**Background**

Contractors who spray rice for small farms fly their own machines and pay for every repair. They need an electric multirotor sprayer for fields too small or too wet for a tractor. We build light-alloy equipment in small series. We can't cut or lay up carbon laminate, and our deburring barrel takes nothing longer than 280 mm.

**Goals**

- Carry 5 litres (5 kg) of spray liquid and hover with it for 0.17 h on about 1,650 W.
- Spray a strip about 3 m wide with at least 10 litres per hectare, flying at 4 m/s with 3 bar at the nozzles.
- Leave no more than 0.2 litre in the tank when level.
- Keep enough thrust to come down under power if one rotor fails.
- Let the crew refill, rinse the tank and change the battery without tools and without undoing a hose.
- Let a motor be changed in the field without opening the body.
- Let the outer spray gear fold up by hand when two people carry the machine.

**Constraints**

- 200 machines a year, at a works cost of at most 2,800 euros without the battery.
- Battery: the contractors' own 22.2 V, 16 Ah packs, 76 × 182 × 65 mm, 1.9 kg, good for 240 A.
- Spray tips and strainers to ISO 8169. Pressure lines are tested at 5 bar.
- At most 1.9 m across with the propellers turning, and 650 mm high.
- Take-off mass at most 16 kg.
- Level landings at 1 m/s with a full tank, to be taken as 10 g.
- Daily outdoor use in rain, mud and spray mist, with rinsing after work.

---

## What the brief asks in numbers

- **Flow:** 3 m × 4 m/s × 10 l/ha = 0.72 l/min. A tank lasts at most 5 / 0.72 = 6.9 minutes, inside one flight.
- **Energy:** 80% of 16 Ah × 22.2 V is 284 Wh. At 1,650 W that is 0.172 h.
- **Weight:** I budget 8.1 kg dry with battery, so 13.1 kg or 129 N full. Aluminium may bring the dry mass to about 9.3 kg (estimate, to be weighed), so I also check the thrust at 14.3 kg, or 140 N.
- **Landing:** 14.3 kg at 10 g is 1,403 N, or 701 N on each of two legs.

## How many rotors

Each option fills the 1.9 m limit, with 92 mm between discs.

| Rotors | Largest propeller | One rotor lost | Verdict |
|---|---|---|---|
| 4 | 733 mm | its opposite must idle; two in line can't hold roll | out |
| 6 | over 508 mm | four still lift | chosen |
| 8 | 459 mm | six still lift | two more motors, controllers and arms to buy and repair |

Six 508 mm propellers on a 1,200 mm motor circle need 1,708 mm. Each lifts 42 N at 5,400 rpm, 252 N in all: 1.96 times the budgeted weight, 1.8 times the heavier one. With one rotor out and its opposite idling, four give 168 N. To carry 129 to 140 N each then needs 0.74 to 0.81 N m, over the motor's 0.7 N m rating, so it is only for coming down. Heading can't then be held independently.

## Where 5 litres can sit and still be filled

| Place | For | Against |
|---|---|---|
| Above the body | easy to pour into | leaks run onto boards and battery |
| Fixed below | liquid away from electronics | 61 mm between cap and body; rinsing means undoing a hose |
| Drawer below | draws forward for filling, lifts out for rinsing | rails, latch and a push-in suction joint |

I take the drawer. A 3 mm cradle slides in two grooved rails. Lifting an index plunger frees it. It travels 185 mm, then lifts out. The pickup tube leaves an O-ring in a dock on the cross beam, so no hose is touched.

The tank holds about 5.4 litres. Its floor falls to a central sump, where the strainer stands 1.5 mm off the bottom. Tank and battery are both centred, so trim hardly shifts as the tank empties.

At 10 g the liquid and shell pull about 540 N. The front pair of inserts takes 65%, or 176 N each. Over 9 mm of a 5 mm insert that shears the plastic at 1.2 MPa.

## Arms and body without carbon

Carbon arms of the same section would save about 0.22 kg over six, but we can't work carbon and the cost aim is tight. The arms are 25 × 0.8 mm aluminium tube. An 88 mm liner doubles the wall under the clamps. The highest stress comes where the liner ends: 42 N × 450 mm / 357 mm³ = 53 MPa, against 276 MPa at yield and about 97 MPa in fatigue.

Two 1.5 mm plates, 37 mm apart, hold the arms in clamps at radii 70 and 140 mm. The inner clamp reacts 42 × 460 / 70 = 276 N. All 24 clamp halves are alike, 4,800 a year, which pays for a die. One cast body would need a far larger die for 200 a year.

## Rotors, pump and hand-moved axes

| Axis | Needs | Has |
|---|---|---|
| Rotor, hover | 0.53 N m at 4,000 rpm | 0.7 N m rated |
| Rotor, peak | 0.53 × (5,400/4,000)² = 0.97 N m | 38 A × 9.55/300 = 1.2 N m |
| Pump | 5 W at 3,000 rpm = 0.016 N m | 0.05 N m rated |
| Boom | about 0.5 N m from its own weight | rests on the end of its slot; a thumb screw locks it |

The motors drive directly. We buy stators and magnets and turn the housings ourselves. A circlip frees the shaft, so the two 696 bearings can be renewed. Thrust goes through the shaft's collar, the circlip and the lower bearing, never through the press fit.

## Spray gear that clears the arms

Two tips give 0.45 l/min each at 3 bar. They hang about 1,250 mm apart, under the side rotors. The booms swing from 5° above level to upright. They lie 28 mm behind the side arms, so tube passes tube with 7.5 mm to spare. The two side propellers must first be turned aside.

## Legs and skids

The leg is 25 × 1 mm tube, splayed 11°. At its socket it bends with 701 N × 40 mm = 28 N m, or 65 MPa. The skid is 16 × 2 mm. A level landing asks up to 351 N × 125 mm = 44 N m of it, and one on the tips about 55 to 60 N m (estimate). It yields at 76 N m.

## Materials and processes at 200 a year

| Pieces | Material | Process and what it asks |
|---|---|---|
| Hub plates | 6061 | laser; too large for the barrel, so rims are chamfered on the mill |
| Deck, cradle, tray, leg and boom cheeks, propeller caps | 6061 | laser, tumbled; flat shapes |
| Arm clamps | A380 | die cast with 1° draft, drilled |
| Arms, liners, legs, skids, booms, cross beam | 6061 | sawn and drilled stock |
| Motor bases and bells, adapters, posts, hub spacers, sleeves, sockets, mast, boom tips | 6061 | turned; some milled |
| Motor mounts, boom knuckles | 6061 | milled |
| Rails, hangers, boom collars | 6063 | sawn profile, drilled; rail ends milled |
| Flux rings; shafts and spacer rings | S235; stainless 303 | turned |
| Tank | HDPE | rotation moulded; cheap tool, even wall |
| Filler neck; cap | HDPE; PP | turned; no mould to repay |
| Nozzle bodies, nuts, dock; elbows | acetal; brass | turned |
| Pickup | stainless 316 | bent tube |
| Canopy | ASA | vacuum formed, 3° end draft |
| Hinge, catches, clips, skid tees, hood, grip, guide | PA12 | powder printed; no tools |
| Two boards | FR4 | etched and coated |
| Pads, gasket, cushions | foam | cut |

Bought: propellers, stators, magnets, bearings, 40 A controllers, avionics, diaphragm pump, spray tips, valves, hoses, plugs and fasteners.

## Leads and hoses

Six motors at 38 A draw 228 A and the pump up to 3.4 A, within the pack's 240 A. An anti-spark plug with a finger ring is the hard isolator. Phase leads run inside the arms to a plug just inside each tube's end, so a motor comes off with four screws and the body stays shut. The 6 × 9 mm hoses run from pump to tee, behind the legs and under the booms.

## Building and servicing it

1. Fit the power board, lower clamps and controllers to the lower plate.
2. Build the motors, then the arms, and lay them in.
3. Bolt on the upper plate.
4. Build deck, rails, pump, legs, booms and tank as one unit and hang it on four bolts.
5. Fit avionics, tray, battery, canopy and, last, propellers.

In the field the main plug is pulled first. The canopy then pulls off two rubber catches and swings back 93°, and opening two straps frees the battery.

## Check against the brief

| Target | Verdict |
|---|---|
| 5 litres | met: about 5.4 litres inside |
| 0.17 h at 1,650 W | open: 0.172 h calculated at 13.1 kg, but 14.3 kg would need about 1,880 W and get 0.15 h, a miss; the aluminium parts must lose up to 1.2 kg before the hover test |
| At least 10 l/ha at 4 m/s | to be measured: 0.9 l/min at 3 bar lays 12.5 l/ha, but only 10.9 if the drip valve takes its 0.7 bar |
| 3 m strip | to be tested |
| 0.2 litre left | to be tested; about 0.1 expected |
| One rotor lost | thrust met, 168 N against 129 to 140 N; control to be tested |
| 1.9 m across, 650 mm high | met: 1,708 and 566 mm |
| 16 kg | met: 13.1 kg budgeted, 14.3 kg at the heavier estimate |
| 10 g landing | to be tested by dropping |
| ISO 8169 tips and strainers | met: 15 mm flanges |
| 5 bar | to be tested on every machine |
| Refilling, rinsing, battery change, folding | met: by hand |
| Motor change | met: body stays shut |
| Contractors' own packs | size met: the tray and canopy take 76 × 182 × 65 mm; each pack needs a QS8 plug with our grip, so contractors must be asked what theirs carry |
| Rain, mud, spray mist, rinsing | to be tested; controllers are potted, boards coated |
| 2,800 euros | not costed, which must be done before release; aluminium stock, laser-cut flats, printed small parts and few moulds serve it |

Still open:

- In a 10 g landing the cradle's middle hangs on the docked pickup with about 210 N (estimate), so tube and dock must be worked out for that load, and the drop test must watch that joint.
- The open canopy's stop carries only the canopy. About 25 N on the antenna would overstress the shell (estimate), so its rear wall needs a backing plate at the hinge, not in the model yet.
- The motors are open for cooling. Varnish and bearing shields are their only seals; if the rinsing test harms the bearings, rubber-sealed ones must go in.
- There is no contactor. The arming button and radio stop the motors through the flight controller. A fault there could start a propeller beside a hand, so the main plug, whose ring lies outside the canopy, is pulled before anyone fills the tank, folds a boom or touches a propeller; the price is a restart of the flight controller after each filling. The plug sits inside the ring of propellers, so the radio's motor cut stays on while a hand reaches for it; that reach remains a risk until a contactor, switched from outside the propellers, is added.

design.py (build123d, millimetres) builds the pieces and their assembly, and ends with product, the parts list, where each made piece names the folder of its shop programs. Its other words: bodies: what moves as one, the first standing still; joins: how the copies of a body hold; joints: a tree, each at 0 in the pose drawn; after: joints that move first; holds_by: the pair that keeps a setting, or hand, or load; stops: copies that meet at the end of a range; cables: drawn only; order: each copy with the way it comes from, and how far; show: about six seconds of the product at work; comes_out: pulls right out; bends: pressed aside as the other moves; carries: the load of its use; yearly: how many are made in a year; spec: the ratings, loads, sizes and flows of such a product; drives: what moves each axis; tools: tool points with their payload; balances: it walks, flies, swims or balances. Part 1 of 4:

FILE: design.py
"""Six-rotor crop sprayer with a 5 litre tank and two folding spray booms."""

import math
from functools import cache

from build123d import *


# ---- Layout
ROTOR_COUNT = 6
ARM_PITCH = 360 / ROTOR_COUNT
MOTOR_CIRCLE_R = 600
ARM_Z = 385
BLADE_ANGLES = (15, 20, 10, 40, 0, 0)
TUBE_D = 25  # arms and legs
TUBE_SEAT_D = 25.2  # takes drawn tube of 25 +-0.1, anodised
THIN_TUBE_D = 16  # booms and skids
TUBE_WALL = 1
M3, M4, M5, M6 = 3, 4, 5, 6
PITCHES = {M3: 0.5, M4: 0.7, M5: 0.8, M6: 1}
M3_CLEAR, M4_CLEAR = 3.4, 4.5
M3_CLOSE, M4_CLOSE, M5_CLOSE = 3.2, 4.2, 5.2
LEAD_IN, EDGE_BREAK = 0.4, 0.2
PLASTIC_GRIP = 0.09  # interference of pushed-on plastic parts, whose ribs are not drawn
THIN_SHEET, SHEET, THICK_SHEET = 1.5, 2, 3

# ---- Hub
HUB_GAP = 37
HUB_R, HUB_FLAT = 150, 60  # the plates end in a flat over each arm
HUB_BOTTOM, HUB_TOP = ARM_Z - HUB_GAP / 2 - THIN_SHEET, ARM_Z + HUB_GAP / 2 + THIN_SHEET
HUB_FLOOR, HUB_CEILING = ARM_Z - HUB_GAP / 2, ARM_Z + HUB_GAP / 2
HUB_EDGE = 0.3  # chamfer on both sides of the plates' rims and windows
HUB_DRAIN_D = 5
HUB_WINDOW_R, HUB_WINDOW = 110, (40, 66, 10)  # under each arm: length, width, corner
HUB_PORT_R, HUB_PORT_D, HUB_MIDDLE_D = 102, 16, 50  # cable ports of the upper plate
PORT_BORE, PORT_RIM_D, PORT_LIP_D, MIDDLE_BORE, MIDDLE_RIM_D, PORT_RIM_T = 12, 21, 19, 44, 56, 2  # their grommets
GROMMET_PLAY = 0.1  # a grommet's hole may be 0.2 over its size, and never under
CLAMP_RADII = (70, 140)
CLAMP_W, CLAMP_T, CLAMP_SPLIT, CLAMP_BOLTS, CLAMP_DRAFT, CLAMP_CORNER = 39, 7, 0.5, 32, 1, 1.5
POST_D, POST_X, POST_Y, POST_THREAD = 8, 84, 27, 13
SPACER_BORE = 4.3
ARM_ROOT, ARM_WALL = 62, 0.8
LINER_D, LINER_WALL, LINER_L = 23, 0.8, 88  # bonded into each arm's root, it doubles the wall under both clamps
ARM_BUSH_BORE, ARM_BUSH_L, ARM_BUSH_HEAD = 18, 5, 2  # keeps the leads off the tube's cut edge

# ---- Motor mount, about the point where the motor's axis meets the arm's
SLEEVE_D = 30
MOUNT_BACK, MOUNT_NECK, MOUNT_SHOULDER, MOUNT_END = -63, -24, -18, -14
MOUNT_WIRE_D = 20
PLATFORM_D, PLATFORM_UNDER, PLATFORM_TOP = 44, 10, SLEEVE_D / 2
MOUNT_FILLET = 6.5
EAR_L, EAR_W, EAR_TOP, PINCH_Z, SPOT_FACE_D = 12, 12, 22, 18, 6
SLIT_W, SLIT_SAW_D, SLIT_SAW_Z = 1.5, 63, 32
MOUNT_KEY_X, KEEL_Z, KEEL_W = -28, -16, 6  # the keel gives the key screw its thread
MOTOR_PLUG_D, MOTOR_PLUG_L, MOTOR_PLUG_NOSE, MOTOR_PLUG_AT = 16, 12, 7, (-36, 0, -1.5)  # each half; they meet just inside the tube's end
ARM_L = MOTOR_CIRCLE_R + MOUNT_SHOULDER - ARM_ROOT
ARM_KEYS = (CLAMP_RADII[0] - ARM_ROOT, MOTOR_CIRCLE_R + MOUNT_KEY_X - ARM_ROOT)

# ---- Motor, from the top of the platform
MOTOR_D, MOTOR_H = 60, 42
MOTOR_PCD, MOTOR_PILOT_D, MOTOR_PILOT_H = 25, 17, 1.5  # four M3 on a 25 circle, the usual face of this motor size
BASE_D, BASE_CONE_H, BASE_H = 59, 4, 5
BASE_VENTS, BASE_VENT_R, BASE_VENT_W, BASE_VENT_ARC, LEAD_NOTCH_W = (90, 180, 270), 20, 9, 36, 11
STEM_D, STEM_SHOULDER_D, STEM_BORE, STEM_TOP = 18.95, 21, 13, 37
BEARING_BORE, BEARING_D, BEARING_W, BEARING_RACE, BEARING_SEAT_D = 6, 15, 5, 8.9, 14.99  # 696, seat M7
BALL_D, BALL_PLAY = 2.4, 0.04
STATOR_D, STATOR_BORE, STATOR_Z, STATOR_H, STATOR_SLOTS = 48, 19, 15, 15, 12
STATOR_YOKE_D, TOOTH_W, SHOE_T, SLOT_MOUTH, COIL_T, COIL_END = 24, 3.6, 1.5, 2, 1.6, 4
POLES, MAGNET_BORE, MAGNET_GAP, MAGNET_BACK = 14, 49.2, 2, 0.3
FLUX_D, FLUX_BORE, FLUX_Z, FLUX_H, BOND_PLAY = 57.95, 53.6, 14.5, 16, 0.05  # carries half a pole's flux at 1.8 T
BELL_MOUTH, BELL_BORE, BELL_RELIEF_D, BELL_CEILING, BELL_EDGE = 6, 58, 57.2, 39.5, 1.5
BELL_HUB_D, BELL_HUB_TOP = 18, 45
BELL_VENTS, BELL_VENT_R, BELL_VENT_W, BELL_VENT_ARC = 6, 19.5, 10, 20
SHAFT_D, JOURNAL_D, SHAFT_PRESS_D, SHAFT_END, SHAFT_COLLAR_D, SHAFT_COLLAR_H = 6, 5.988, 6.02, -4, 7, 1  # the journal slides through both bearings by hand
CLIP_T, CLIP_GROOVE_D, CLIP_GROOVE_W, CLIP_D = 0.7, 5.7, 0.8, 8.6  # DIN 471, 6 x 0.7
RING_D, RING_BORE = 8.5, 6.1
WAVE_T, WAVE_FREE, WAVE_FITTED = 0.2, 1.8, 0.8  # the washer that preloads the bearings; its travel takes up the play of circlip and bearings
WAVE_TURNS, WAVE_COUNT, WAVE_H = 3, 2.5, 1.1  # turns, waves in a turn, and its height when partly pressed
RING_H = BELL_CEILING - STEM_TOP - WAVE_FITTED
ADAPTER_D, ADAPTER_TOP, ADAPTER_PLAY = 22, 55, 0.05
PROP_PILOT_D, PROP_PILOT_PLAY, PROP_SCREWS = 4, 0.04, 12  # the usual seat: a 4 mm pilot and two M3 at 12
PROP_HUB_D, PROP_HUB_H, PROP_HUB_DRAFT, PROP_CAP_D = 24, 4.5, 2, 22
SHAFT_TOP = ADAPTER_TOP + PROP_HUB_H + SHEET

# ---- Propeller, 20 x 7 inch. Rows: radius, leading edge y and z, trailing edge y and z, thickness, camber
BLADE = [(4, 9, 0, -9, 0, 4, 0), (18, 10.5, 0.2, -10.5, -0.4, 4, 0), (36, 14, 2, -16, -4, 4, 0.3), (56, 18, 4, -25, -10, 3.8, 1),
         (80, 20, 4.5, -31, -12, 3.5, 1.6), (108, 19, 4.5, -30, -8, 3.1, 1.8), (140, 17, 4.5, -26, -4, 2.8, 1.6), (172, 14, 5, -22, -1, 2.4, 1.3),
         (202, 11, 5.5, -18, 1.5, 2.1, 1), (227, 7, 6, -15, 3.3, 1.8, 0.7), (244, 2, 6, -13, 4.3, 1.5, 0.4), (254, -4, 6, -11, 5.2, 1.3, 0.1)]
CLOCKWISE, ANTICLOCKWISE = -1, 1  # seen from above
BLADE_LAND = 0.8  # of both edges
AEROFOIL = [(0, 0, 0), (0.03, 1, 0.2), (0.25, 1.5, 1.6), (0.6, 0.8, 1.3), (1, 0, 0)]  # poles: share of chord, thickness, camber

# ---- Canopy, from its rim
CANOPY_Z, CANOPY_H, CANOPY_WALL = 406, 120, 1.5
CANOPY_HALF_L, CANOPY_END_DRAFT, CANOPY_EDGE = 115, 3, 8
CANOPY_SIDE = [(111, 0, 0), (108, 57, 9.5), (64, 59, 38), (56, CANOPY_H, 10)]  # half width, height, corner radius
SKIRT_X, SKIRT_CUT = 73, 15
HINGE_Y, HINGE_Z, HINGE_R, HINGE_W, HINGE_LUG_W, HINGE_PLAY = 124, 413, 3.5, 38, 5, 0.3  # behind the canopy
LEAF_W, LEAF_H, LEAF_T, LEAF_SCREWS, LEAF_SCREW_Z = 58, 44, 5, 48, 12  # heights from the pin
FREE_SIDE = 0.1  # the canopy's outside is off the forming tool and may run so much thicker
HINGE_FOOT_L, HINGE_FOOT_T, HINGE_STOP_T, HINGE_SCREWS, HINGE_SCREW_Y = 20, 4, 4, 20, 9  # lengths from the pin
CANOPY_OPEN = 90 + CANOPY_END_DRAFT
HINGE_OFF = Vector(HINGE_Y - CANOPY_HALF_L, HINGE_Z - CANOPY_Z).rotate(Axis.Z, -CANOPY_END_DRAFT).X  # from the pin to the rear wall
CATCH_X, CATCH_Y, CATCH_Z = 98, -88, 430  # two grommets inside the canopy's front push over the heads of two posts
BRACKET_W, BRACKET_H, BRACKET_T, BRACKET_NOSE = 24, 16, 1.5, 8
STUD_NECK_D, STUD_HEAD_D, STUD_TIP_D, STUD_HEAD, CANOPY_POST_THREAD = 5, 6.2, 3.5, (1.2, 2, 4.5), 8  # head: heights of its widest band and of its tip
GROMMET_HOLE, GROMMET_D, GROMMET_FLANGE = 8, 12, 1.8
MAST_Y, MAST_D, MAST_H, MAST_BORE = -75, 13, 30, 10  # the bore passes the plug of the antenna's lead
MAST_FOOT_D, MAST_FOOT_T, MAST_SCREWS = 26, 3, 19  # two screws in the foot and two pegs under the puck fix the compass's heading
MAST_CUP_D, MAST_CUP_H, MAST_CUP_RIM = 28, 7, 1.5
PUCK_D, PUCK_H = 50, 10
PEG_D, PEG_L = 3, 2

# ---- Under the canopy and between the plates
BATTERY, BATTERY_VOLTS, MOTOR_PEAK_AMPS = (76, 182, 65), 22.2, 38
TRAY, TRAY_POST_X, TRAY_POST_Y, TRAY_POST_D, TRAY_POST_H = (102, 190, 8), 45, 88, 6, 30
TRAY_WINDOW, TRAY_WINDOW_PITCH = (52, 42, 8), 56
STRAP_Y, STRAP_W, STRAP_T, PAD_T, PAD_W = 56, 20, 1.5, 2, 10
TRAY_Z = HUB_TOP + TRAY_POST_H
BATTERY_Z = TRAY_Z + THIN_SHEET + PAD_T
CONTROLLER, CONTROLLER_Y, DAMPER, DAMPER_PITCH = (60, 40, 15), 47, (10, 10, 4), (46, 26)
RECEIVER, RECEIVER_AT = (24, 42, 12), (65, 60)
BOARD_T, STANDOFF_AF = 1.6, 5.5
POWER_BOARD_R, POWER_BOARD_T, POWER_HOLE_R, POWER_STANDOFF = 42, 2, 40, 8  # from the middle to the flats
POWER_BOARD_Z = HUB_FLOOR + POWER_STANDOFF
BATTERY_PADS, BATTERY_PAD_HOLE, AUX_AT = ((-9, 4), (9, -4)), 5.5, (-5, -14)  # plus, minus
XT60_PAD_R, XT60_PITCH, XT60_PIN_HOLE, XT60_W, XT60_H, XT60_BODY, XT60_NOSE, XT60_PLUG_L = 27, 7.2, 2.7, 15.6, 8.2, (29, 37), 7, 16
ESC, ESC_R = (55, 25, 17), 109
PUMP_BOARD, PUMP_BOARD_X, PUMP_BOARD_HOLES, PUMP_STANDOFF = (46, 92), -80, (37, 82), 8
PUMP_BOARD_Z = HUB_TOP + PUMP_STANDOFF
HEADERS = {"left lamp": -31, "right lamp": -21.5, "pump": -10.5, "supply": 3, "controller": 20}  # along the inboard edge
XT30_PITCH = 5  # both ends of the pump board's supply lead; the pump's own header is a JST VH, so the two cannot be swapped
HEADER_Z, HEADER_DEPTH = PUMP_BOARD_Z + BOARD_T + 3.5, 6  # of their contacts
HOOD_H, HOOD_WALL, HOOD_PLAY, HOOD_BOSS_D = 15, 1.2, 1, 6.5  # over the pump board
BUTTON_AT, BUTTON_D, BUTTON_PITCH, BUTTON_HOLE, BUTTON_THREAD_L, BUTTON_DEPTH = (38, 131), 12, 0.75, 12.2, 12, 18

# ---- Fittings of the hub and arms
MAIN_PLUG, MAIN_PLUG_AT, MAIN_PLUG_PITCH = (26, 24, 18), (126, -48), 13  # each half; where the halves meet
GRIP_L, GRIP_T, GRIP_RING_AT, GRIP_RING_D, GRIP_HOLE_D = 18, 3, (23, -9), 30, 22  # the finger ring that pulls the main plug
SHROUD_WALL, SHROUD_GRIP = 1.2, 0.04  # of the connectors
TIE_W, TIE_T = 7.6, 1.5
LAMP, LAMP_Y, LAMP_LUG, LAMP_SCREWS = (26, 8, 27), -146, (22, 14, 6), 14
PUMP_PLUG, PUMP_PLUG_AT, PUMP_PLUG_LEAN, PUMP_PLUG_PITCH = (19, 10, 26), (13, -152, 345), 22, 9
BREATHER_D, BREATHER_L, BREATHER_AT, BREATHER_LEAN = 11, 30, (109, -66, 338), 55
BREATHER_GRIP, BREATHER_CLIP_W, BREATHER_CLIP_T, BREATHER_STALK_D, BREATHER_FOOT_X, BREATHER_SCREWS = 10, 8, 3, 6, 90, 18
BAND_D, BAND_R, BAND_L, BAND_ARMS = 27.5, 412, 108, (4, 5)
AERIALS = ((3, 363), (4, 372), (0, 210))  # arm, radius
AERIAL_D, AERIAL_L, AERIAL_TIP_D, AERIAL_TIP_L, AERIAL_TOP = 4, 95, 4.6, 22, -17
AERIAL_CLIP_W, AERIAL_CLIP_WALL, AERIAL_BOSS_D, AERIAL_BOSS_END, COAX_HOLE, PRINT_PLAY = 8, 1.6, 7.5, -25, 3, 0.2
ARM_TIES = ((4, 295), (4, 345), (5, 295), (3, 250))  # arm, radius
ARM_TIE_W, ARM_TIE_T = 3.6, 1.2

# ---- Landing gear
DECK_TOP = 319
DECK_Z = DECK_TOP - THICK_SHEET
DECK = [(130, 15), (95, 36)]  # the corners of one quarter
DECK_TAB = (20, 42)  # carries the hose tee
DECK_WINDOWS, DECK_WINDOW_W = ((-72, -40), (-24, 32), (48, 72)), 52  # from x to x
BEAM, BEAM_L = (30, 25, 1.5), 292
BEAM_Z = DECK_Z - BEAM[1] / 2
BEAM_BOLTS, DECK_BOLT_X = (110, 138), 96
BEAM_SLEEVE_D, BEAM_SPIGOT_D, BEAM_SLEEVE_PLAY = 8, 6, 0.1  # sleeves go in through one wall and seat in the other, so that no bolt crushes the beam
RAIL_X, RAIL_Z, RAIL_L, RAIL_SHELF = 112, 285, 210, 20  # the back and the floor of the groove that the tank slides in
RAIL_WALL, RAIL_GROOVE, RAIL_FLOOR_W, RAIL_ROOF_W, RAIL_DROP, RAIL_CORNER = 2, 3.5, 8, 6, 11.5, 0.4
RAIL_SCREWS, RAIL_SCREW_DROP = 20, 7
HANGER_W, HANGER_LIP, HANGER_NOSE, HANGER_NOSE_R = 20, 4, (8, -14), 3  # from the rail's groove
HANGER_SCREW_X, HANGER_SCREWS, HANGER_THREAD = 9, 14, 8.2
HANGER_TOP = DECK_Z - BEAM[1] - RAIL_Z
SKID_X, SKID_L, LEG_SPLAY = 216, 320, 11
SKID_WALL = 2  # yields at 76 N m; a loaded landing at 1 m/s on the tips asks 55
CUSHION_D, CUSHION_L = 30, 90
SKID_Z = CUSHION_D / 2
SKID_PLUG_HEAD, SKID_PLUG_L = 3, 12
LEG_FOOT, LEG_HEAD = 14, 276  # heights along the leg, from the skid's axis
SOCKET_MOUTH, SOCKET_SQUARE, SOCKET_TOP, SOCKET_NECK_D, SOCKET_CORNER_D, SOCKET_VENT_D = 211, 235, 280, 29, 35, 22
SOCKET_BOLTS = (243, 268)
CHEEK = [(102, DECK_Z, 2), (178, DECK_Z, 5), (191, 256, 12), (178, 241, 10), (157, 245, 10), (133, 292, 4), (102, 292, 2)]  # x, z, corner radius
CHEEK_WINDOW = [(147, 305, 2), (173, 305, 2), (174, 296, 2), (151, 296, 2)]
CHEEK_SLOT, CHEEK_SLOT_W, CHEEK_EYE, CHEEK_EYE_D = ((145, 284), (152, 267)), 4, (183, 266), 5
TEE_D, TEE_H, TEE_BARREL_D, TEE_BARREL_L = 31, 66, 24, 70
GUSSET_X, GUSSET_T, GUSSET_H = 8, 4, 44  # fore and aft of the leg
TEE_EAR, TEE_EAR_W, TEE_PINCH_X, TEE_PINCH_Z, TEE_SLIT_FROM, TEE_BOLT_Y = (23, 14), 12, 18.5, 56, 30, 16
TEE_CROSS_Z, TEE_FLAT, TEE_FLAT_D = 24, 14.5, 9  # the bolt that keeps the skid from turning on the leg

# ---- Booms
PIVOT_X, PIVOT_Z, BOOM_Y = 239, 129, 28  # the booms swing up behind the side arms
BOOM_RISE, BOOM_FOLD, BOOM_OFFSET = 5, 85, 4.5
PIVOT_D, PIVOT_BORE, LOCK_R, LOCK_ANGLE, QUADRANT_RIM = 5, 5.05, 20, 50, 6.5
KNUCKLE_W, KNUCKLE_HUB_R, KNUCKLE_EAR_R, KNUCKLE_FACE, KNUCKLE_HALF_H = 18, 7, 5, 22, 9
SPIGOT_D, SPIGOT_END, SPIGOT_SCREW = 13.8, 50, 36
WASHER_T = 1
COLLAR_AT, COLLAR_L, COLLAR_SLIT, COLLAR_BOLTS = 97, 46, 2, 34
COLLAR_FLANGE, COLLAR_SCREW_U, COLLAR_FLAT = (22, 10), 16, 14.5  # flange: how far it reaches, and where it begins across
CHEEK_GAP = KNUCKLE_W + 2 * WASHER_T
COLLAR_FACE = BOOM_Y - CHEEK_GAP / 2 - SHEET
QUADRANT_WINDOW, QUADRANT_WINDOW_W = ((227.5, 133), (222, 114)), 10
NOZZLE_S, BOOM_END, BOOM_TIP_END = 378, 370, 400  # along the boom, from the pivot
BOOM_TIP_D, BOOM_TIP_NOSE_D, BOOM_TIP_COLLAR, BOOM_TIP_DOME = 20, 17, 18, 6
BOOM_TIP_SPIGOT, BOOM_TIP_SCREW, BOOM_TIP_FLAT, BOOM_TIP_FLAT_D = 18, 9, 9, 8.2
HOSE_D, HOSE_BORE, HOSE_DROP, HOSE_TURN = 9, 6, 14.5, 35
HOSE_CLAMP_W, HOSE_CLAMP_T, HOSE_CLAMP_EAR = 5, 0.5, (2.5, 4)
HOSE_CLIPS, HOSE_CLIP_L, HOSE_CLIP_WALL = ((0, 289), (1, 289), (1, 114)), 20, 1.5  # boom, place along it

# ---- Nozzle, downward from the boom's axis
ELBOW_AF, ELBOW_NECK_D, ELBOW_HEX, ELBOW_STEM_D, ELBOW_FOOT = 14, 8, (-21, -34), 12, -55
ELBOW_PORT_Z, ELBOW_BORE, ELBOW_BORE_TOP, ELBOW_TAP, PORT_DEPTH = -27, 4, -25, 8.5, 7.5
PIPE_D, PIPE_PITCH, PIPE_L, PIPE_RELIEF_D, PIPE_RELIEF_W, PIPE_CORE_D = 9.73, 0.907, 8, 8.4, 2, 8.8  # G1/8
PIPE_NOSE_D, PIPE_NOSE_L, PIPE_SEAL_D, PIPE_SEAL_T, PIPE_SEAL_FITTED = 8, 3, 8.5, 1.5, 1.2  # the nose squeezes a rubber washer as the shoulder seats
PIPE_CORE_L = PIPE_L + PIPE_NOSE_L + PIPE_SEAL_FITTED
NOZZLE_NECK_D, NOZZLE_D, NOZZLE_BELLY, NOZZLE_END = 15, 21, (-62, -66, -76.5), -88
NOZZLE_AF = 18
NUT_THREAD, NUT_PITCH, NUT_CORE_D, NUT_RELIEF_D, NUT_RELIEF_W = 17.46, 25.4 / 16, 15.9, 15.2, 2.5  # 11/16-16, the usual thread of a spray tip's cap
NOZZLE_THREAD_L, NOZZLE_BORE, VALVE_D, VALVE_L, VALVE_ROOM_D, VALVE_ROOM_L = 10, 5, 9.5, 18, 10.5, 19
FLANGE_D, VALVE_FLANGE_T, TIP_FLANGE_T, TIP_D, TIP_L, ORIFICE_D = 15, 1.5, 2, 12, 10, 1.6  # ISO 8169 tip and strainer
NUT_D, NUT_TOP, NUT_LIP, NUT_HOLE, NUT_THREAD_L = 23, -79, 2, 12.3, 10
NUT_FLUTES = (8, 6, 1.3, 10)  # count, cutter, depth, length
NUT_FLOOR = NOZZLE_END - VALVE_FLANGE_T - TIP_FLANGE_T
BARB_HEX, BARB_HEX_H, BARB_L, BARB_THREAD_L = 10, 4, 14, 6  # tail and thread

# ---- Tank. Rows: height, half width, half length, corner radius
TANK_Z, TANK_H, TANK_WALL = 163, 121, 2.5  # 5 litres and an air space
# From both ends the floor falls 10 degrees or more to a sump in the middle
TANK = [(0, 57, 42, 16), (2.5, 68, 56, 22), (8, 76, 79, 28), (17, 83, 110, 33), (29, 88, 138, 37), (43, 91.5, 150, 39), (58, 93.5, 154, 40),
        (72, 94.5, 155, 41), (86, 95, 155.5, 41.5), (99, 94.5, 155, 41), (109, 92.5, 153, 39), (117, 87.5, 148, 35), (TANK_H, 80, 140, 28)]
TANK_TOP = TANK_Z + TANK_H
NECK_Y, NECK_D, NECK_H, NECK_PITCH, NECK_BORE = -94, 83, 16, 2, 72
NECK_FLANGE_D, NECK_FLANGE_T, NECK_RELIEF_D, NECK_RELIEF_W = 89, 2, 80, 3.5
NECK_HOLE, NECK_SPIGOT_D, NECK_SPIGOT_L = 78, 77.8, 4
CAP_D, CAP_H, CAP_TOP_T, CAP_RELIEF, CAP_EDGE = 94, 18, 3, 3.5, 1.5
CAP_FLUTES = (16, 10, 3, 13)  # count, cutter, depth, length
GASKET_T, GASKET_FITTED = 2, 1.4  # closed-cell foam, which 80 N squeeze so far
CAP_TOP = TANK_TOP + NECK_H + GASKET_FITTED + CAP_TOP_T
INSERT_X, INSERT_YS, INSERT_D, INSERT_L, INSERT_ROOM = 70, (-32, 60), 5, 10, 1.5
VENT_AT, VENT_HOLE, VENT_SPIGOT_D, VENT_BUSH_D, VENT_BUSH_T = (60, -120), 8, 5, 12, 2
CRADLE_PLAY, CRADLE_SIDE, CRADLE_BAR, CRADLE_BACK, CRADLE_EAR, CRADLE_EYE_R, CRADLE_FILLET = 0.4, 26, 18, 80, 6, 12, 4
CRADLE_FRONT_BAR, CRADLE_TAPER = 26, 12  # the front bar carries most of the tank; the runners' tapered ends lead into the grooves
CRADLE_TOP = RAIL_Z + THICK_SHEET
LATCH_X, LATCH_Y, LATCH_HOLE, LATCH_GAP = 108.5, (RAIL_SHELF - RAIL_L) / 2, 4.2, 0.3  # on the left
LATCH_D, LATCH_PITCH, LATCH_THREAD, LATCH_PIN, LATCH_TRAVEL, LATCH_HEX, LATCH_KNOB = 8, 1, 15, 4, 4, (10, 5), (18, 17)  # index plunger
TANK_TRAVEL = CRADLE_BACK + RAIL_L / 2
PICKUP_AT, PICKUP_D, PICKUP_WALL, PICKUP_FOOT, PICKUP_BEND, PICKUP_ARM = (0, -33), 6, 0.7, 173, 15, 22
GUIDE_WALL, GUIDE_FOOT_W, GUIDE_FOOT_T, GUIDE_SCREWS = 3.5, 10, 7, 38  # aims the pickup at its dock
GUIDE_FOOT_Y = PICKUP_BEND - GUIDE_FOOT_W / 2  # under the hood's mouth
DOCK_D, DOCK_PITCH, DOCK_THREAD, DOCK_FLANGE, DOCK_HOLE, DOCK_NUT = 12, 1.5, (27, 35), (16, 2), 12.2, (15, 2.8)  # in the beam, from its front face
DOCK_MOUTH_D, DOCK_BORE, DOCK_DEPTH, DOCK_WAY_D, DOCK_BEAD_D = 11, 6.3, 22, 4, 7
O_RING_CORD, O_RING_AT, O_RING_GROOVE_D, O_RING_GROOVE_W = 1.5, 7, 8.4, 2  # ISO 3601, 6 x 1.5, squeezed 20%
BUNG_D, BUNG_FLANGE_D, BUNG_SQUEEZE, STRAINER_D, STRAINER_L = 18, 22, 0.5, 15, 18  # squeeze: against the tank, and again against the tube

# ---- Pump, on the deck
PUMP_Z, PUMP_HEAD, PUMP_MOTOR_D, PUMP_MOTOR_END = 340, (-54, -10, 40, 36), 36, 66  # head: from, to, width, height
PUMP_PORTS, PUMP_PORT_END = (-42, -22), 36  # inlet, outlet
PUMP_FEET, PUMP_FOOT_Y, PUMP_FOOT_T, PUMP_SHAFT_D = (-32, 40), 27, 3, 4
HOSE_TEE_AT, HOSE_TEE_ARM = (62, 70, 305), 22
HOSE_TEE_THREAD = 8

LOW, HIGH = (Align.CENTER, Align.CENTER, Align.MIN), (Align.CENTER, Align.CENTER, Align.MAX)
CUT = Mode.SUBTRACT
DOWN, FRONT, BACK, RIGHT, LEFT = Rot(180, 0, 0), Rot(90, 0, 0), Rot(-90, 0, 0), Rot(0, 90, 0), Rot(0, -90, 0)  # where a piece's z points


def polar(radius, angle):
    return radius * math.cos(math.radians(angle)), radius * math.sin(math.radians(angle))


def four(x, y):
    return [(x, y), (-x, y), (-x, -y), (x, -y)]


def on_leg(out, height):
    """x and z of a point that lies so far outboard of the right leg's axis, so high along it."""
    (c, s) = polar(1, LEG_SPLAY)
    return SKID_X - height * s + out * c, SKID_Z + height * c + out * s


def half_section(*points):
    """The closed outline through (radius, z) points, to be revolved about z."""
    with BuildSketch(Plane.XZ) as section:
        with BuildLine():
            Polyline(*points, close=True)
        make_face()
    return section.sketch


def rounded_outline(corners):
    """A flat outline through (x, y, corner radius) points."""
    with BuildSketch() as outline:
        with BuildLine():
            Polyline(*[c[:2] for c in corners], close=True)
        make_face()
        for x, y, radius in corners:
            if radius:
                fillet(outline.vertices().sort_by_distance((x, y, 0))[0], radius)
    face = outline.sketch.face()
    return face if face.normal_at().Z > 0 else -face


# ================================================================ Hub

CLAMP_HOLES = [(Rot(0, 0, k * ARM_PITCH) * Pos(r, y)).position for k in range(ROTOR_COUNT) for r in CLAMP_RADII for y in (-CLAMP_BOLTS / 2, CLAMP_BOLTS / 2)]
POWER_HOLES = [polar(POWER_HOLE_R, k * ARM_PITCH) for k in (1, 2, 4, 5)]
PUMP_BOARD_POSTS = [(PUMP_BOARD_X + x, y) for x, y in four(PUMP_BOARD_HOLES[0] / 2, PUMP_BOARD_HOLES[1] / 2)]
LAMP_HOLES = [(x, LAMP_Y + LAMP_LUG[1] * 0.6) for x in (-LAMP_SCREWS / 2, LAMP_SCREWS / 2)]
TIE_Y = MAIN_PLUG_AT[1] + MAIN_PLUG[1] / 2
HUB_PORTS = [polar(HUB_PORT_R, (k + 0.5) * ARM_PITCH) for k in range(ROTOR_COUNT)]
CATCHES = [(CATCH_X, CATCH_Y), (-CATCH_X, CATCH_Y)]
HINGE_HOLES = [(x, HINGE_Y + HINGE_SCREW_Y) for x in (-HINGE_SCREWS / 2, HINGE_SCREWS / 2)]


def hub_outline():
    """What both hub plates share: twelve sides, the clamp bolts and the bolts of the deck posts."""
    corners = [(Rot(0, 0, k * ARM_PITCH) * Pos(HUB_R, y)).position for k in range(ROTOR_COUNT) for y in (-HUB_FLAT / 2, HUB_FLAT / 2)]
    with BuildSketch() as plate:
        add(rounded_outline([(p.X, p.Y, 10) for p in corners]))
        with Locations(*CLAMP_HOLES):
            Circle(M3_CLEAR / 2, mode=CUT)
        with Locations(*four(POST_X, POST_Y)):
            Circle(M4_CLEAR / 2, mode=CUT)
    return plate.sketch


def hub_windows():
    with BuildSketch() as windows:
        with PolarLocations(HUB_WINDOW_R, ROTOR_COUNT):
            RectangleRounded(*HUB_WINDOW)
    return windows.sketch


def lower_plate_blank():
    with BuildPart() as plate:
        with BuildSketch():
            add(hub_outline())
            add(hub_windows(), mode=CUT)
            Circle(HUB_DRAIN_D / 2, mode=CUT)  # but for this drain the floor under the power board is shut
            with PolarLocations(CLAMP_RADII[0], ROTOR_COUNT):
                Circle(M3_CLEAR / 2, mode=CUT)
            with Locations(*POWER_HOLES):
                Circle(M3_CLEAR / 2, mode=CUT)
        extrude(amount=THIN_SHEET)
    return plate.part


def make_lower_plate():
    with BuildPart() as plate:
        add(lower_plate_blank())
        rims = [wire for face in plate.faces().filter_by(Axis.Z) for wire in face.wires() if wire.length > 2 * HUB_WINDOW[0]]  # outline and windows
        chamfer([edge for wire in rims for edge in wire.edges()], HUB_EDGE)
    return plate.part


def upper_plate_blank():
    with BuildPart() as plate:
        with BuildSketch():
            add(hub_outline())
            Circle((HUB_MIDDLE_D + GROMMET_PLAY) / 2, mode=CUT)
            with Locations(*HUB_PORTS):
                Circle((HUB_PORT_D + GROMMET_PLAY) / 2, mode=CUT)
            with Locations(*four(TRAY_POST_X, TRAY_POST_Y), *CATCHES, *HINGE_HOLES, *PUMP_BOARD_POSTS, *LAMP_HOLES):
                Circle(M3_CLEAR / 2, mode=CUT)
            with Locations(BUTTON_AT):
                Circle(BUTTON_HOLE / 2, mode=CUT)
            with Locations((MAIN_PLUG_AT[0], TIE_Y)), GridLocations(MAIN_PLUG[0] + TIE_T, 0, 2, 1):
                SlotOverall(TIE_W + TIE_T, 2 * TIE_T, rotation=90, mode=CUT)
        extrude(amount=THIN_SHEET)
    return plate.part


def make_upper_plate():
    """Grommets cover the edges of its ports."""
    with BuildPart() as plate:
        add(upper_plate_blank())
        chamfer([edge for face in plate.faces().filter_by(Axis.Z) for edge in face.outer_wire().edges()], HUB_EDGE)
    return plate.part


def clamp_casting():
    with BuildPart() as casting:
        with BuildSketch(Plane.XY.offset(CLAMP_SPLIT / 2)):
            RectangleRounded(CLAMP_T, CLAMP_W, CLAMP_CORNER)
        extrude(amount=(HUB_GAP - CLAMP_SPLIT) / 2, taper=CLAMP_DRAFT)
        Cylinder(TUBE_D / 2, 2 * CLAMP_T, rotation=(0, 90, 0), mode=CUT)
    return casting.part


def make_arm_clamp():
    """Half a clamp; the tube runs along x. The split stays open, so that the bolts, at 0.8 N m, squeeze the tube on its liner."""
    with BuildPart() as clamp:
        add(clamp_casting())
        with Locations((0, -CLAMP_BOLTS / 2), (0, CLAMP_BOLTS / 2)):
            Cylinder(M3_CLOSE / 2, HUB_GAP, align=LOW, mode=CUT)
        Cylinder(M3 / 2, HUB_GAP, align=LOW, mode=CUT)  # for the screw whose tip keys the tube
    return clamp.part


def make_hub_spacer():
    with BuildPart() as spacer:
        Cylinder(POST_D / 2, HUB_GAP, align=LOW)
        chamfer(spacer.edges().filter_by(GeomType.CIRCLE), LEAD_IN)
        Cylinder(M4_CLEAR / 2, HUB_GAP, align=LOW, mode=CUT)
    return spacer.part


def make_deck_post():
    height = HUB_BOTTOM - DECK_TOP
    with BuildPart() as post:
        Cylinder(POST_D / 2, height, align=LOW)
        chamfer(post.edges().filter_by(GeomType.CIRCLE), LEAD_IN)
        with Locations(Pos(0, 0, height), DOWN):
            add(tapped_hole(M4, POST_THREAD), mode=CUT)
    return post.part


def drill_depth(size, thread):
    """How deep from the face the tap drill's full diameter goes for a blind thread."""
    return thread + 2 * PITCHES[size]


def tapped_hole(size, thread):
    """A blind thread from z = 0 down, with its tap drill and the drill's point."""
    core, deep = (size - PITCHES[size]) / 2, drill_depth(size, thread)
    with BuildPart() as hole:
        revolve(half_section((0, 0), (size / 2, 0), (size / 2, -thread), (core, -thread), (core, -deep), (0, -deep - 0.6 * core)), Axis.Z)
    return hole.part


def tube(outside, wall, length, holes=(), hole_d=0, way=RIGHT, one_wall=False):
    """A cut tube along z, with cross holes at the given heights."""
    with BuildPart() as cut:
        with BuildSketch():
            Circle(outside / 2)
            Circle(outside / 2 - wall, mode=CUT)
        extrude(amount=length)
        for height in holes:
            with Locations(Pos(0, 0, height) * way):
                Cylinder(hole_d / 2, 2 * outside, align=LOW if one_wall else Align.CENTER, mode=CUT)
    return cut.part


def make_arm_tube():
    return tube(TUBE_D, ARM_WALL, ARM_L, ARM_KEYS, M3_CLOSE, one_wall=True)


def make_arm_liner():
    return tube(LINER_D, LINER_WALL, LINER_L, ARM_KEYS[:1], M3_CLEAR, one_wall=True)


# ================================================================ Motor mount and motor

def keeled_round():
    """The sleeve seen along the arm (y, z), with its keel."""
    corner = Vector(KEEL_W / 2, KEEL_Z)
    y, z = polar(SLEEVE_D / 2, math.degrees(math.atan2(corner.Y, corner.X) + math.acos(SLEEVE_D / 2 / corner.length)))  # where the keel's flank leaves the round
    with BuildSketch() as outline:
        Circle(SLEEVE_D / 2)
        Polygon((0, 0), (-y, z), (-corner.X, corner.Y), (corner.X, corner.Y), (y, z), align=None)
    return outline.sketch


def neck_outline():
    with BuildSketch() as outline:
        add(keeled_round())
        Rectangle(SLEEVE_D, PLATFORM_TOP, align=(Align.CENTER, Align.MIN))
    return outline.sketch


def sleeve_outline():
    """The sleeve with its pinch ears."""
    with BuildSketch() as outline:
        add(keeled_round())
        Rectangle(EAR_W, EAR_TOP, align=(Align.CENTER, Align.MIN))
        fillet(outline.vertices().filter_by_position(Axis.Y, 1, EAR_TOP - 1), MOUNT_FILLET)
    return outline.sketch


def platform_outline():
    with BuildSketch() as outline:
        Circle(PLATFORM_D / 2)
        Rectangle(-MOUNT_NECK, SLEEVE_D, align=(Align.MAX, Align.CENTER))
        fillet(outline.vertices().filter_by_position(Axis.X, MOUNT_NECK + 1, -1), MOUNT_FILLET)
    return outline.sketch


MOTOR_SCREWS = [polar(MOTOR_PCD / 2, 45 + 90 * k) for k in range(4)]
PINCH_X = MOUNT_BACK + EAR_L / 2


def make_motor_mount():
    with BuildPart() as mount:
        with BuildSketch(Plane.YZ.offset(MOUNT_BACK)):
            add(sleeve_outline())
        extrude(amount=MOUNT_NECK - MOUNT_BACK)
        with Locations((MOUNT_BACK + EAR_L, 0, PLATFORM_TOP)):
            Box(-MOUNT_BACK, SLEEVE_D, EAR_TOP, align=(Align.MIN, Align.CENTER, Align.MIN), mode=CUT)
        with BuildSketch(Plane.YZ.offset(MOUNT_NECK)):  # the neck under the platform
            add(neck_outline())
        extrude(amount=MOUNT_END - MOUNT_NECK)
        with BuildSketch(Plane.XY.offset(PLATFORM_UNDER)):
            add(platform_outline())
        extrude(amount=PLATFORM_TOP - PLATFORM_UNDER)
        with Locations(Pos(MOUNT_BACK, 0, 0) * RIGHT):
            Cylinder(TUBE_SEAT_D / 2, MOUNT_SHOULDER - MOUNT_BACK, align=LOW, mode=CUT)
            Cylinder(MOUNT_WIRE_D / 2, MOUNT_END - MOUNT_BACK, align=LOW, mode=CUT)
            Cone(TUBE_SEAT_D / 2 + LEAD_IN, TUBE_SEAT_D / 2, LEAD_IN, align=LOW, mode=CUT)
        with Locations((0, 0, PLATFORM_UNDER)):
            Cylinder(MOTOR_PILOT_D / 2, PLATFORM_TOP, align=LOW, mode=CUT)
            with Locations(*MOTOR_SCREWS):
                Cylinder(M3_CLOSE / 2, PLATFORM_TOP, align=LOW, mode=CUT)
        with Locations((MOUNT_KEY_X, 0, KEEL_Z)):
            Cylinder(M3 / 2, SLEEVE_D / 4, align=LOW, mode=CUT)
        with Locations(Pos(MOUNT_BACK, 0, SLIT_SAW_Z) * BACK):
            Cylinder(SLIT_SAW_D / 2, SLIT_W, mode=CUT)
        with Locations(Pos(PINCH_X, 0, PINCH_Z) * BACK):
            Cylinder(M3 / 2, SLEEVE_D, mode=CUT)
            Cylinder(M3_CLOSE / 2, SLEEVE_D, align=LOW, mode=CUT)
            with Locations((0, 0, EAR_W / 2)):
                Cylinder(SPOT_FACE_D / 2, SLEEVE_D, align=LOW, mode=CUT)
    return mount.part


PILOT_R = (MOTOR_PILOT_D - BOND_PLAY) / 2
BASE_TOP_SIDE = [(STEM_D / 2 - LEAD_IN, STEM_TOP), (STEM_D / 2, STEM_TOP - LEAD_IN), (STEM_D / 2, STATOR_Z), (STEM_SHOULDER_D / 2, STATOR_Z),
                 (STEM_SHOULDER_D / 2, BASE_H), (BASE_D / 2, BASE_H), (BASE_D / 2, BASE_CONE_H)]
BASE_UNDERSIDE = [(PILOT_R - 0.2, -MOTOR_PILOT_H), (PILOT_R, 0.2 - MOTOR_PILOT_H), (PILOT_R, 0), (PLATFORM_D / 2, 0), (BASE_D / 2, BASE_CONE_H)]
UPPER_SEAT = [(BEARING_SEAT_D / 2 + 0.3, STEM_TOP), (BEARING_SEAT_D / 2, STEM_TOP - 0.3), (BEARING_SEAT_D / 2, STEM_TOP - BEARING_W), (STEM_BORE / 2, STEM_TOP - BEARING_W)]
LOWER_SEAT = [(r, STEM_TOP - MOTOR_PILOT_H - z) for r, z in UPPER_SEAT]


def base_vents():
    """Three cooling slots, and on the outboard side the notch for the leads."""
    with BuildSketch() as vents:
        for angle in BASE_VENTS:
            with BuildLine(mode=Mode.PRIVATE) as middle:
                CenterArc((0, 0), BASE_VENT_R, angle - BASE_VENT_ARC / 2, BASE_VENT_ARC)
            SlotArc(middle.edge(), BASE_VENT_W)
        with Locations((BASE_D / 2, 0)):
            SlotCenterToCenter(BASE_D - 2 * BASE_VENT_R, LEAD_NOTCH_W)
    return vents.sketch


def make_motor_base():
    with BuildPart() as base:
        revolve(half_section(*BASE_TOP_SIDE, *BASE_UNDERSIDE[-2::-1], *LOWER_SEAT, *UPPER_SEAT[::-1]), Axis.Z)
        extrude(base_vents(), BASE_H, dir=(0, 0, 1), mode=CUT)
        with Locations(*MOTOR_SCREWS):
            Cylinder(M3 / 2, BASE_H, align=LOW, mode=CUT)
    return base.part


BELL_HUB_R = (BELL_HUB_D - ADAPTER_PLAY) / 2
BELL_TOP_SIDE = [(BELL_HUB_R - LEAD_IN, BELL_HUB_TOP), (BELL_HUB_R, BELL_HUB_TOP - LEAD_IN), (BELL_HUB_R, MOTOR_H), (MOTOR_D / 2 - BELL_EDGE, MOTOR_H), (MOTOR_D / 2, MOTOR_H - BELL_EDGE)]
BELL_INSIDE = [(BELL_BORE / 2 + 0.3, BELL_MOUTH), (BELL_BORE / 2, BELL_MOUTH + 0.3), (BELL_BORE / 2, FLUX_Z + FLUX_H), (BELL_RELIEF_D / 2, FLUX_Z + FLUX_H), (BELL_RELIEF_D / 2, BELL_CEILING)]
PROP_HOLES = [(-PROP_SCREWS / 2, 0), (PROP_SCREWS / 2, 0)]


def bell_vents():
    with BuildSketch() as vents:
        for k in range(BELL_VENTS):
            with BuildLine(mode=Mode.PRIVATE) as middle:
                CenterArc((0, 0), BELL_VENT_R, k * 360 / BELL_VENTS - BELL_VENT_ARC / 2, BELL_VENT_ARC)
            SlotArc(middle.edge(), BELL_VENT_W)
    return vents.sketch


def make_motor_bell():
    """With ring, magnets and shaft in, it is balanced to grade G 6.3 by epoxy putty inside the skirt."""
    with BuildPart() as bell:
        revolve(half_section((SHAFT_D / 2, BELL_HUB_TOP), *BELL_TOP_SIDE, (MOTOR_D / 2, BELL_MOUTH), *BELL_INSIDE, (SHAFT_D / 2, BELL_CEILING)), Axis.Z)
        extrude(bell_vents(), MOTOR_H, dir=(0, 0, 1), mode=CUT)
        with Locations(*PROP_HOLES):
            Cylinder(M3 / 2, BELL_HUB_TOP, align=LOW, mode=CUT)
    return bell.part


def make_flux_ring():
    with BuildPart() as flux_ring:
        add(tube(FLUX_D, (FLUX_D - FLUX_BORE) / 2, FLUX_H))
        chamfer(flux_ring.faces().sort_by(Axis.Z)[-1].outer_wire().edges(), EDGE_BREAK)
    return flux_ring.part


SHAFT_LONG_END = [(JOURNAL_D / 2 - LEAD_IN, SHAFT_END), (JOURNAL_D / 2, SHAFT_END + LEAD_IN), (JOURNAL_D / 2, BELL_CEILING - 0.5), (SHAFT_PRESS_D / 2, BELL_CEILING),
                  (SHAFT_PRESS_D / 2, BELL_HUB_TOP), (SHAFT_COLLAR_D / 2, BELL_HUB_TOP)]
SHAFT_PILOT_R = (PROP_PILOT_D - PROP_PILOT_PLAY) / 2
SHAFT_SHORT_END = [(SHAFT_PILOT_R - LEAD_IN, SHAFT_TOP), (SHAFT_PILOT_R, SHAFT_TOP - LEAD_IN), (SHAFT_PILOT_R, BELL_HUB_TOP + SHAFT_COLLAR_H), (SHAFT_COLLAR_D / 2, BELL_HUB_TOP + SHAFT_COLLAR_H)]


def make_motor_shaft():
    """Thrust goes from the bell to the collar, and from the circlip to the lower bearing."""
    with BuildPart() as shaft:
        revolve(half_section((0, SHAFT_END), *SHAFT_LONG_END, *SHAFT_SHORT_END[::-1], (0, SHAFT_TOP)), Axis.Z)
        with BuildSketch(Plane.XY.offset(-MOTOR_PILOT_H - CLIP_GROOVE_W)):
            Circle(SHAFT_D)
            Circle(CLIP_GROOVE_D / 2, mode=CUT)
        extrude(amount=CLIP_GROOVE_W, mode=CUT)
    return shaft.part


def make_spacer_ring():
    return tube(RING_D, (RING_D - RING_BORE) / 2, RING_H)


ADAPTER_RECESS = [(BELL_HUB_D / 2 + LEAD_IN, MOTOR_H), (BELL_HUB_D / 2, MOTOR_H + LEAD_IN), (BELL_HUB_D / 2, BELL_HUB_TOP + SHAFT_COLLAR_H + 0.5)]


def make_prop_adapter():
    with BuildPart() as adapter:
        revolve(half_section((ADAPTER_D / 2, MOTOR_H), (ADAPTER_D / 2, ADAPTER_TOP), (M4_CLOSE / 2, ADAPTER_TOP), (M4_CLOSE / 2, ADAPTER_RECESS[-1][1]), *ADAPTER_RECESS[::-1]), Axis.Z)
        chamfer(adapter.faces().sort_by(Axis.Z)[-1].outer_wire().edges(), LEAD_IN)
        with Locations(*PROP_HOLES):
            Cylinder(M3_CLOSE / 2, ADAPTER_TOP, align=LOW, mode=CUT)
    return adapter.part


def make_prop_cap():
    with BuildPart() as cap:
        with BuildSketch():
            Circle(PROP_CAP_D / 2)
            Circle(M4_CLOSE / 2, mode=CUT)
            with Locations(*PROP_HOLES):
                Circle(M3_CLOSE / 2, mode=CUT)
        extrude(amount=SHEET)
    return cap.part


def blade_curve(row, side, hand):
    """Poles of a blade section's back (side 1), face (-1) or camber line (0), as (y, z)."""
    _, nose_y, nose_z, tail_y, tail_z, thickness, camber = row
    return [(hand * (nose_y + u * (tail_y - nose_y)), nose_z + u * (tail_z - nose_z) + c * camber + side * (BLADE_LAND + t * (thickness - BLADE_LAND)) / 2) for u, t, c in AEROFOIL]


def propeller(hand):
    with BuildPart() as blade:
        for row in BLADE:
            back, face = blade_curve(row, 1, hand), blade_curve(row, -1, hand)
            with BuildSketch(Plane.YZ.offset(row[0])):
                with BuildLine():
                    Bezier(*back)
                    Line(back[-1], face[-1])
                    Bezier(*face[::-1])
                    Line(face[0], back[0])
                make_face()
        loft()
    with BuildPart() as whole:
        with BuildSketch():
            Circle(PROP_HUB_D / 2)
        extrude(amount=PROP_HUB_H / 2, both=True, taper=PROP_HUB_DRAFT)
        with PolarLocations(0, 2):
            add(blade.part)
        Cylinder(PROP_PILOT_D / 2, 2 * PROP_HUB_H, mode=CUT)
        with Locations(*PROP_HOLES):
            Cylinder(M3_CLOSE / 2, 2 * PROP_HUB_H, mode=CUT)
    return whole.part


def make_propeller_ccw():
    return propeller(ANTICLOCKWISE)


def make_propeller_cw():
    return propeller(CLOCKWISE)


# ================================================================ Canopy and what it covers

def canopy_form(inset=0, below=0):
    """The canopy as a solid, so much smaller all round, and carried on so far below its rim."""
    (rim, _, _), (shoulder, rise, _) = CANOPY_SIDE[:2]
    deep = below + 2 * CANOPY_EDGE
    side = [(rim + deep * (rim - shoulder) / rise, -deep, 0), *CANOPY_SIDE[1:]]
    lean = math.tan(math.radians(CANOPY_END_DRAFT))
    with BuildPart() as form:
        with BuildSketch(Plane.XZ):
            add(rounded_outline([*side, *[(-x, z, r) for x, z, r in side[::-1]]]))
            if inset:
                offset(amount=-inset, kind=Kind.INTERSECTION)
        extrude(amount=2 * CANOPY_HALF_L, both=True)
        for way in (1, -1):
            split(bisect_by=Plane((0, way * (CANOPY_HALF_L - inset), 0), z_dir=(0, way, lean)), keep=Keep.BOTTOM)
        ends = form.faces().sort_by(Axis.Y)
        fillet([e for end in (ends[0], ends[-1]) for e in end.edges() if e.center().Z > 0], CANOPY_EDGE - inset)
        split(bisect_by=Plane.XY.offset(-below))
    return form.part


HINGE_PLACE = Pos(0, HINGE_Y, HINGE_Z) * Rot(CANOPY_END_DRAFT, 0, 0)
LEAF_HOLES = [Pos(x, -HINGE_OFF, LEAF_SCREW_Z) * BACK for x in (-LEAF_SCREWS / 2, LEAF_SCREWS / 2)]  # on the rear wall, from the pin
MAST_HOLES = [(-MAST_SCREWS / 2, 0), (MAST_SCREWS / 2, 0)]

def make_canopy():
    with BuildPart() as canopy:
        add(canopy_form())
        add(canopy_form(CANOPY_WALL, 1), mode=CUT)
        with Locations((SKIRT_X + CANOPY_HALF_L / 2, 0, 0), (-SKIRT_X - CANOPY_HALF_L / 2, 0, 0)):  # room for bolts and leads
            Box(CANOPY_HALF_L, 3 * CANOPY_HALF_L, 2 * SKIRT_CUT, mode=CUT)
        with Locations((0, MAST_Y, CANOPY_H)):
            Cylinder(MAST_BORE / 2, 4 * CANOPY_WALL, mode=CUT)
            with Locations(*MAST_HOLES):
                Cylinder(M3_CLOSE / 2, 4 * CANOPY_WALL, mode=CUT)
        with Locations(*[Pos(0, 0, -CANOPY_Z) * HINGE_PLACE * hole for hole in LEAF_HOLES]):
            Cylinder(M3_CLEAR / 2, 4 * CANOPY_WALL, mode=CUT)
    return canopy.part


def make_hinge_leaf():
    """It lies on the canopy's rear wall; the pin runs along x."""
    with BuildPart() as leaf:
        with BuildSketch(Plane.XZ.offset(HINGE_OFF - LEAF_T)):
            with Locations((0, -HINGE_R)):
                RectangleRounded(LEAF_W, LEAF_H + HINGE_R, LEAF_T, align=(Align.CENTER, Align.MIN))
        extrude(amount=LEAF_T - FREE_SIDE)
        with BuildSketch(Plane.YZ):
            Circle(HINGE_R)
            Rectangle(HINGE_OFF - FREE_SIDE, 2 * HINGE_R, align=(Align.MAX, Align.CENTER))
            Circle(M3_CLEAR / 2, mode=CUT)
        extrude(amount=HINGE_W / 2 - HINGE_LUG_W - HINGE_PLAY, both=True)
        with Locations(*LEAF_HOLES):
            Cylinder(M3_CLEAR / 2, LEAF_T, align=LOW, mode=CUT)
    return leaf.part


def make_hinge_foot():
    """It stands on the upper plate. The open canopy, past its centre, lies on the rear wall, which the side walls tie to the pin."""
    rise = HINGE_Z - HUB_TOP
    with BuildPart() as foot:
        with BuildSketch():
            with Locations((0, -HINGE_R)):
                Rectangle(HINGE_W, HINGE_FOOT_L + HINGE_R, align=(Align.CENTER, Align.MIN))
            with Locations(*[(x, y - HINGE_Y) for x, y in HINGE_HOLES]):
                Circle(M3_CLEAR / 2, mode=CUT)
        extrude(amount=HINGE_FOOT_T)
        with BuildSketch(Plane.YZ.offset(HINGE_W / 2), Plane.YZ.offset(HINGE_LUG_W - HINGE_W / 2)):
            Rectangle(2 * HINGE_R, rise, align=(Align.CENTER, Align.MIN))
            Rectangle(HINGE_FOOT_L, rise + HINGE_R, align=Align.MIN)
            with Locations((0, rise)):
                Circle(HINGE_R)
                Circle(M3_CLOSE / 2, mode=CUT)
        extrude(amount=-HINGE_LUG_W)
        with Locations((0, HINGE_FOOT_L)):
            Box(HINGE_W, HINGE_STOP_T, rise + HINGE_OFF - LEAF_T, align=(Align.CENTER, Align.MAX, Align.MIN))
    return foot.part


def canopy_side(inset):
    """The plane so far inside the canopy's right side, seen from its catch."""
    (rim, _, _), (shoulder, rise, _) = CANOPY_SIDE[:2]
    return Plane((rim - CATCH_X, 0, CANOPY_Z - CATCH_Z), z_dir=(rise, 0, rim - shoulder)).offset(-inset)


def make_catch_bracket():
    """It is bonded inside the canopy's side, which lies toward +x; z = 0 is the top of the shelf that holds the grommet."""
    with BuildPart() as bracket:
        with BuildSketch(Plane.XZ):
            Polygon((-BRACKET_NOSE, -BRACKET_T), (2 * BRACKET_NOSE, -BRACKET_T), (2 * BRACKET_NOSE, BRACKET_H), (BRACKET_NOSE - BRACKET_T, BRACKET_H), (-BRACKET_NOSE, 0), align=None)
        extrude(amount=BRACKET_W / 2, both=True)
        split(bisect_by=canopy_side(CANOPY_WALL), keep=Keep.BOTTOM)
        with BuildPart(mode=CUT):
            Box(4 * BRACKET_NOSE, BRACKET_W - 2 * BRACKET_T, BRACKET_H, align=LOW)
            split(bisect_by=canopy_side(CANOPY_WALL + BRACKET_T), keep=Keep.BOTTOM)
        Cylinder((GROMMET_HOLE + GROMMET_PLAY) / 2, BRACKET_T, align=HIGH, mode=CUT)
    return bracket.part


STUD_SEAT, STUD_THROAT = CATCH_Z - BRACKET_T - GROMMET_FLANGE - HUB_TOP, CATCH_Z + GROMMET_FLANGE - HUB_TOP
STUD_TIP = [(STUD_TIP_D / 2, STUD_THROAT + STUD_HEAD[2]), (STUD_HEAD_D / 2, STUD_THROAT + STUD_HEAD[1])]
STUD_NECK = [(STUD_HEAD_D / 2, STUD_THROAT + STUD_HEAD[0]), (STUD_NECK_D / 2, STUD_THROAT), (STUD_NECK_D / 2, STUD_SEAT), (POST_D / 2, STUD_SEAT)]


def make_canopy_post():
    """Both flanks of its head slope at 28 degrees, so that a hand pushes the grommet on and pulls it off."""
    with BuildPart() as post:
        revolve(half_section((0, STUD_TIP[0][1]), *STUD_TIP, *STUD_NECK, (POST_D / 2, 0), (0, 0)), Axis.Z)
        with Locations(DOWN):
            add(tapped_hole(M3, CANOPY_POST_THREAD), mode=CUT)
    return post.part


MAST_FOOT = [(MAST_FOOT_D / 2, 0), (MAST_FOOT_D / 2, MAST_FOOT_T), (MAST_D / 2, MAST_FOOT_T)]
MAST_CUP = [(MAST_D / 2, MAST_H - MAST_CUP_H), (MAST_CUP_D / 2, MAST_H - MAST_CUP_RIM), (MAST_CUP_D / 2, MAST_H)]


def make_antenna_mast():
    with BuildPart() as mast:
        revolve(half_section((MAST_BORE / 2, 0), *MAST_FOOT, *MAST_CUP, (MAST_BORE / 2, MAST_H)), Axis.Z)
        with Locations(*MAST_HOLES):
            Cylinder(M3 / 2, MAST_FOOT_T, align=LOW, mode=CUT)
            with Locations((0, 0, MAST_H)):
                Cylinder(M3_CLOSE / 2, MAST_CUP_H, align=HIGH, mode=CUT)
    return mast.part


def make_battery_tray():
    with BuildPart() as tray:
        with BuildSketch():
            RectangleRounded(*TRAY)
            with GridLocations(0, TRAY_WINDOW_PITCH, 1, 3):
                RectangleRounded(*TRAY_WINDOW, mode=CUT)
            with GridLocations(BATTERY[0] + STRAP_T, 2 * STRAP_Y, 2, 2):
                SlotOverall(STRAP_W + 5, 2 * STRAP_T, rotation=90, mode=CUT)
            with Locations(*four(TRAY_POST_X, TRAY_POST_Y)):
                Circle(M3_CLEAR / 2, mode=CUT)
        extrude(amount=THIN_SHEET)
    return tray.part


def make_battery_pad():
    with BuildPart() as pad:
        with BuildSketch():
            RectangleRounded(BATTERY[0] - 2, BATTERY[1] - 4, 4)
            RectangleRounded(BATTERY[0] - 2 - 2 * PAD_W, BATTERY[1] - 4 - 2 * PAD_W, 4, mode=CUT)
        extrude(amount=PAD_T)
    return pad.part


def make_damping_pad():
    with BuildPart() as pad:
        with BuildSketch():
            RectangleRounded(*DAMPER[:2], 2)
        extrude(amount=DAMPER[2])
    return pad.part


def make_power_board():
    with BuildPart() as board:
        with BuildSketch():
            RegularPolygon(POWER_BOARD_R, ROTOR_COUNT, major_radius=False)
            with Locations(*POWER_HOLES):
                Circle(M3_CLOSE / 2, mode=CUT)
            with Locations(*BATTERY_PADS):
                Circle(BATTERY_PAD_HOLE / 2, mode=CUT)
            with PolarLocations(XT60_PAD_R, ROTOR_COUNT, ARM_PITCH / 2), GridLocations(0, XT60_PITCH, 1, 2):
                Circle(XT60_PIN_HOLE / 2, mode=CUT)
        extrude(amount=POWER_BOARD_T)
    return board.part


def make_pump_board():
    with BuildPart() as board:
        with BuildSketch():
            Rectangle(*PUMP_BOARD)
            with GridLocations(*PUMP_BOARD_HOLES, 2, 2):
                Circle(M3_CLOSE / 2, mode=CUT)
        extrude(amount=BOARD_T)
    return board.part


def make_board_hood():
    """It stands on the pump board, z = 0, and is open only inboard. Its walls come down to the grommets in the plate."""
    width, length = PUMP_BOARD[0] + 2 * HOOD_PLAY, PUMP_BOARD[1] + 2 * HOOD_PLAY
    with BuildPart() as hood:
        with BuildSketch(Plane.XY.offset(HOOD_H)):
            RectangleRounded(width + 2 * HOOD_WALL, length + 2 * HOOD_WALL, 2 * HOOD_WALL)
        extrude(amount=HUB_TOP + 2 * HOOD_PLAY + PRINT_PLAY - PUMP_BOARD_Z - BOARD_T - HOOD_H)
        with Locations((HOOD_WALL, 0, HOOD_H - HOOD_WALL)):
            Box(width + 2 * HOOD_WALL, length, 2 * HOOD_H, align=HIGH, mode=CUT)
        with GridLocations(*PUMP_BOARD_HOLES, 2, 2):
            Cylinder(HOOD_BOSS_D / 2, HOOD_H, align=LOW)
            Cylinder(M3_CLEAR / 2, HOOD_H, align=LOW, mode=CUT)
    return hood.part


def make_plug_grip():
    """It is bonded to the top and the outer side of the main plug; the origin is the middle of the top's front edge."""
    width, _, height = MAIN_PLUG
    with BuildPart() as grip:
        with BuildSketch() as flat:
            with Locations((-width / 2 + height / 4, 0)):
                Rectangle(width - height / 4 + GRIP_T, GRIP_L, align=Align.MIN)
            with Locations(GRIP_RING_AT):
                Circle(GRIP_RING_D / 2)
            fillet(flat.vertices().filter_by_position(Axis.X, -width, width / 2), GRIP_T)
            with Locations(GRIP_RING_AT):
                Circle(GRIP_HOLE_D / 2, mode=CUT)
        extrude(amount=GRIP_T)
        with Locations((width / 2, GRIP_L, 0)):
            Box(GRIP_T, GRIP_L - GRIP_T, height - GRIP_T, align=(Align.MIN, Align.MAX, Align.MAX))
    return grip.part
